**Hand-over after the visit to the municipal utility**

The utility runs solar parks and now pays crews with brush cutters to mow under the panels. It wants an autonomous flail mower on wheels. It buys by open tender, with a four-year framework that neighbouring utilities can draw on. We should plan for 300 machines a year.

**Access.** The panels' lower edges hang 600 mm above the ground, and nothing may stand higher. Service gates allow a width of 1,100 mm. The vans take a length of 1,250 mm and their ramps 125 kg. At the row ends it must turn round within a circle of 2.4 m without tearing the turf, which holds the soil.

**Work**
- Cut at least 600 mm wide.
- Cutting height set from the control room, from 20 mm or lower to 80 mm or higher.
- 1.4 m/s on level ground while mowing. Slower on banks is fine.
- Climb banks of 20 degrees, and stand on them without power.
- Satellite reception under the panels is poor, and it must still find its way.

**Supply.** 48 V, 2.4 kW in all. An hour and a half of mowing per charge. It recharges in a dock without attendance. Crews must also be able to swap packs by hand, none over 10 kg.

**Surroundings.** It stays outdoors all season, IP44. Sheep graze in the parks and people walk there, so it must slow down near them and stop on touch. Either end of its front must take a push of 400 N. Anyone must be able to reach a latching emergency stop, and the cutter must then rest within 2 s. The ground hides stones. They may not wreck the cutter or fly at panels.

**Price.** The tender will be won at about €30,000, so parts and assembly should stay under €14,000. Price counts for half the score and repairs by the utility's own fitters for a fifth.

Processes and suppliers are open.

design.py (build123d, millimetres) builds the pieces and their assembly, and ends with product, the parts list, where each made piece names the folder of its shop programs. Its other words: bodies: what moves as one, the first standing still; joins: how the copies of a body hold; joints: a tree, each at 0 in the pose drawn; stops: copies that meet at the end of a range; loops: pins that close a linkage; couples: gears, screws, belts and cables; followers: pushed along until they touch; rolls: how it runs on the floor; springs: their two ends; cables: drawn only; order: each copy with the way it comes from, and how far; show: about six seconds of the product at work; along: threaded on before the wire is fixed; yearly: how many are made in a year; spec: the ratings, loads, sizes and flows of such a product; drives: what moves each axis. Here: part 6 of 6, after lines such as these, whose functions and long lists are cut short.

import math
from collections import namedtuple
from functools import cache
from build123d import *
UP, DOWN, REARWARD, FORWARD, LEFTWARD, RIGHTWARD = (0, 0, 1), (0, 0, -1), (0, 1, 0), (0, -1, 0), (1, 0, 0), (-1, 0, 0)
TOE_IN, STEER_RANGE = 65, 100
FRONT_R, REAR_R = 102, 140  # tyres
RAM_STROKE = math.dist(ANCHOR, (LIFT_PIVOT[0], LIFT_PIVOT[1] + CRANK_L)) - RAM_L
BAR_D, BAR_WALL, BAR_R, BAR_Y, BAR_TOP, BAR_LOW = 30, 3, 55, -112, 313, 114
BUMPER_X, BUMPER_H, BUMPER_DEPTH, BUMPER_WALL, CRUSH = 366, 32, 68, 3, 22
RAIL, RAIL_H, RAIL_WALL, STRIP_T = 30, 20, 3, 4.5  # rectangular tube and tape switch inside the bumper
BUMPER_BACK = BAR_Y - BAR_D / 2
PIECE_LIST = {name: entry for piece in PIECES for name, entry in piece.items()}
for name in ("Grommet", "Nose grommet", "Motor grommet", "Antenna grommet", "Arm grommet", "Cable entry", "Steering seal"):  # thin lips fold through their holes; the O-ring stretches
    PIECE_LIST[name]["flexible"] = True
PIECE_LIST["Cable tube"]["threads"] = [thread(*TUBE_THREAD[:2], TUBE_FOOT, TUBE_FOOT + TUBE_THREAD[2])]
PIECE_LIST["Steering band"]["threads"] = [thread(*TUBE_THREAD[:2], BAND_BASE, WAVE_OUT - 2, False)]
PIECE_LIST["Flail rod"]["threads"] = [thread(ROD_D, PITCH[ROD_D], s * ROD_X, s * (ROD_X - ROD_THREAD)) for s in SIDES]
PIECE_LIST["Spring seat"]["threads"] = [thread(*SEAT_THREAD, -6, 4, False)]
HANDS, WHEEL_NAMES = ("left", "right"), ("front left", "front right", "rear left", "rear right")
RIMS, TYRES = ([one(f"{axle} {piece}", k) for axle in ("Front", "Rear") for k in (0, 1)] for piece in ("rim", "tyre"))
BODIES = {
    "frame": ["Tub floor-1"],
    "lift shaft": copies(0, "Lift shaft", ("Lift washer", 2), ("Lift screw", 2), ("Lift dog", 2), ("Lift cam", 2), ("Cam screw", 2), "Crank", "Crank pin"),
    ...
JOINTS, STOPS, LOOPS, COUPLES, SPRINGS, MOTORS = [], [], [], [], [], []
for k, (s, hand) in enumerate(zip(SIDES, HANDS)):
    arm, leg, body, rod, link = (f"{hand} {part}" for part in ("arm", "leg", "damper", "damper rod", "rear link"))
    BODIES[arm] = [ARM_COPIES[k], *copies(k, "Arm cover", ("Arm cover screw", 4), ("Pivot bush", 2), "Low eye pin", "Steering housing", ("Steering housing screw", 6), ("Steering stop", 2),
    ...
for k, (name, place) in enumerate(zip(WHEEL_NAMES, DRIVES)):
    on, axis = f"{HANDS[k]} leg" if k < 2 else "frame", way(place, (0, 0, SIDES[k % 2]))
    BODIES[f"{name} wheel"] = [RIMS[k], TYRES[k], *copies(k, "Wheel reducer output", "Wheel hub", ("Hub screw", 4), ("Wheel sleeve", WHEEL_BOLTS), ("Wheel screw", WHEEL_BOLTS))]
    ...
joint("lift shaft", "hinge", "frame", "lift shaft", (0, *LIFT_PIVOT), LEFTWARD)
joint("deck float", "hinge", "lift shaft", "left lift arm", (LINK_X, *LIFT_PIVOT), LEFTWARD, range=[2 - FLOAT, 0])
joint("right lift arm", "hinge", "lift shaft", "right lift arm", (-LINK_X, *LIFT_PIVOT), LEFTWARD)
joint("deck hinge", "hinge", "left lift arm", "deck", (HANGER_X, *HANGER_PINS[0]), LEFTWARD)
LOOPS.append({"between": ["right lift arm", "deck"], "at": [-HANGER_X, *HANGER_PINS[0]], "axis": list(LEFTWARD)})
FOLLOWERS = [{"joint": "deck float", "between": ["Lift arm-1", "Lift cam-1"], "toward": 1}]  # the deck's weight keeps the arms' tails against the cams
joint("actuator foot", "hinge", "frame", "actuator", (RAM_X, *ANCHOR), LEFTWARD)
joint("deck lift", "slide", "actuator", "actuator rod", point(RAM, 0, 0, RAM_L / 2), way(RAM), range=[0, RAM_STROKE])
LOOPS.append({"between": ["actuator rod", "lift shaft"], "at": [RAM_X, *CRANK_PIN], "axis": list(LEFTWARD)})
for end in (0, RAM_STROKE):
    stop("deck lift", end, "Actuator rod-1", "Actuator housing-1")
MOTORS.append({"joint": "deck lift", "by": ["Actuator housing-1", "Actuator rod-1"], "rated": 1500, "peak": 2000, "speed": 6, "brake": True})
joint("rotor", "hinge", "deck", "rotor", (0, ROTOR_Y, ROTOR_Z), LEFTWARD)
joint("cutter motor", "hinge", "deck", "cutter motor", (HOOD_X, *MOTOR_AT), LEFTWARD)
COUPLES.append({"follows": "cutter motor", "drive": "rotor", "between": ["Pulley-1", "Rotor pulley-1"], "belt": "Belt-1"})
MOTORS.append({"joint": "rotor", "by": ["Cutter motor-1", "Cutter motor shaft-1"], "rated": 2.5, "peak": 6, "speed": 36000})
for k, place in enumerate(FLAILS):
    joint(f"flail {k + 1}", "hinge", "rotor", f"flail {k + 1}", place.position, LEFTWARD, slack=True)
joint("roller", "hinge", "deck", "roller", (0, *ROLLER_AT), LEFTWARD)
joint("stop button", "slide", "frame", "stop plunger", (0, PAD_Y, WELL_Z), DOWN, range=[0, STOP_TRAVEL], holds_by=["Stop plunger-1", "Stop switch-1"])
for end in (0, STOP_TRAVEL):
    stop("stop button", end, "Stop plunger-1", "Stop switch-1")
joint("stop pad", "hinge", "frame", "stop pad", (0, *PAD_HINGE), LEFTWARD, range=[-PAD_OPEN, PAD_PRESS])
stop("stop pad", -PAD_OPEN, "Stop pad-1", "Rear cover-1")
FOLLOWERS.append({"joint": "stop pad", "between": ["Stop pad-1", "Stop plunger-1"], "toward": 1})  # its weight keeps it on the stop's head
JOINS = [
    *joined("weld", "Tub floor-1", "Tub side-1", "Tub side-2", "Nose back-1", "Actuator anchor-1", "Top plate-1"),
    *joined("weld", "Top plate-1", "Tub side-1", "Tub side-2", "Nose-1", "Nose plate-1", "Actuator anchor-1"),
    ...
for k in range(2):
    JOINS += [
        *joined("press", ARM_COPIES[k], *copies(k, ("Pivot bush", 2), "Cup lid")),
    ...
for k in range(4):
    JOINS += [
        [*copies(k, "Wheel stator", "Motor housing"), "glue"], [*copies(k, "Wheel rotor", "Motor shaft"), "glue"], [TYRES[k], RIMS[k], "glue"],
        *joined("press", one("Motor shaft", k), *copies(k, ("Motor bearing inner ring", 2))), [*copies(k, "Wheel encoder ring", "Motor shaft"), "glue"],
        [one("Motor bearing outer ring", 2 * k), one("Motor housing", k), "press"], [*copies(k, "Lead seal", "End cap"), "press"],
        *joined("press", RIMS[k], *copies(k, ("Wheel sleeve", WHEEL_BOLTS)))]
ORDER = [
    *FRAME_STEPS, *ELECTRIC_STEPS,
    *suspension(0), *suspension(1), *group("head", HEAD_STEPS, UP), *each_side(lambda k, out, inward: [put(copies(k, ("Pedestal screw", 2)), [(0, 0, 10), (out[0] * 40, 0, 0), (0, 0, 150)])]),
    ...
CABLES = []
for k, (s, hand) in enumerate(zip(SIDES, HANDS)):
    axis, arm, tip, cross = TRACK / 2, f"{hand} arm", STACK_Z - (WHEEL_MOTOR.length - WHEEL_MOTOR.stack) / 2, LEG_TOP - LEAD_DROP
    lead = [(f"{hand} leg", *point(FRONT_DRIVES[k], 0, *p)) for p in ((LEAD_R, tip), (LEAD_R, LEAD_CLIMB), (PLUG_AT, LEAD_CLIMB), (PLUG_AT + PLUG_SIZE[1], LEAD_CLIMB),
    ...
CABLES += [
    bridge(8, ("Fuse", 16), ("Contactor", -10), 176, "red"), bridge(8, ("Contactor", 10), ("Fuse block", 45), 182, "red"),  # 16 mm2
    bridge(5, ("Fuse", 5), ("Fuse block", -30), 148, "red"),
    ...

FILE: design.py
product = {
    "name": "Autonomous all-wheel-drive flail mower",
    "yearly": 300,
    "pieces": PIECE_LIST,
    "bodies": BODIES, "joins": JOINS, "joints": JOINTS, "stops": STOPS, "loops": LOOPS, "couples": COUPLES, "followers": FOLLOWERS, "springs": SPRINGS, "drives": MOTORS,
    "rolls": {"along": list(FORWARD), "wheels": [[f"{name} wheel", tyre] for name, tyre in zip(WHEEL_NAMES[2:], TYRES[2:])]},
    # 48 V: two 24 Ah packs, each through its own pack switch (60 A fuse), which lets no current into a flatter pack and closes both ways only for charging and
    #   braking when the packs stand alike; then the 80 A fuse. Unswitched, by the fuse block: the converter (10 A, 1.5 mm2) and the charging contacts
    #   (25 A, 4 mm2), whose diode keeps them dead outside the dock.
    # 48 V switched by the 100 A contactor, by the fuse block: the rotor drive (60 A, 10 mm2; cutter motor 35 A, 85 A peak, on 6 mm2) and three two-axis servo
    #   drives (30 A each, 4 mm2), one for each front corner (wheel 8 A, 22 A peak for 3 s, on 1.5 mm2; steering 3 A, 7 A peak) and one for the rear wheels.
    #   Each motor's lead brings its Halls, encoder and brake to a keyed plug on its drive.
    # 24 V, 10 A, from the converter: the computer (with camera, lidar and two antennas), and the safety board (8 A), which feeds four brakes (0.4 A each, through
    #   the drives' plugs), both lamps (0.6 A each), the actuator (2.5 A), the contactor's coil and the rotor drive's logic, and reads the buttons and the bumper.
    # The emergency stop lies in the feed of coil, brakes, actuator and the drives' stop inputs. Latched, it opens the contactor, cuts the servos' torque and the
    #   actuator, lets the brakes close, and has the rotor drive brake the rotor into its resistor in about 1.1 s. It is twisted free, and only the start
    #   button runs the machine again. Held down, the release button feeds the brakes alone, so that the machine can be pushed. CAN links computer, board and drives.
    "cables": CABLES,
    "order": ORDER,
    "show": [
        {"move": {"left steering": TOE_IN, "right steering": -TOE_IN}, "seconds": 1.2},
        {"move": {"deck lift": 0.7 * RAM_STROKE, "rotor": 540}, "seconds": 1.5},
        {"move": {"roll": 600, "front left wheel": math.degrees(600 / FRONT_R), "front right wheel": math.degrees(600 / FRONT_R), "rotor": 2160, "roller": 720}, "seconds": 2.5, "steady": True},
        {"move": {"deck lift": 0, "left steering": 0, "right steering": 0}, "seconds": 1.2}],
    "spec": {"grams": 100000,
             "volts": 48, "watts": 2400, "ip": 44,
             "loads": [{"on": "Bumper rail-1", "newtons": 400, "way": list(REARWARD), "at": [BUMPER_X, BUMPER_BACK - RAIL, BAR_LOW]}, {"joint": "deck lift", "newtons": 1500}]},
}
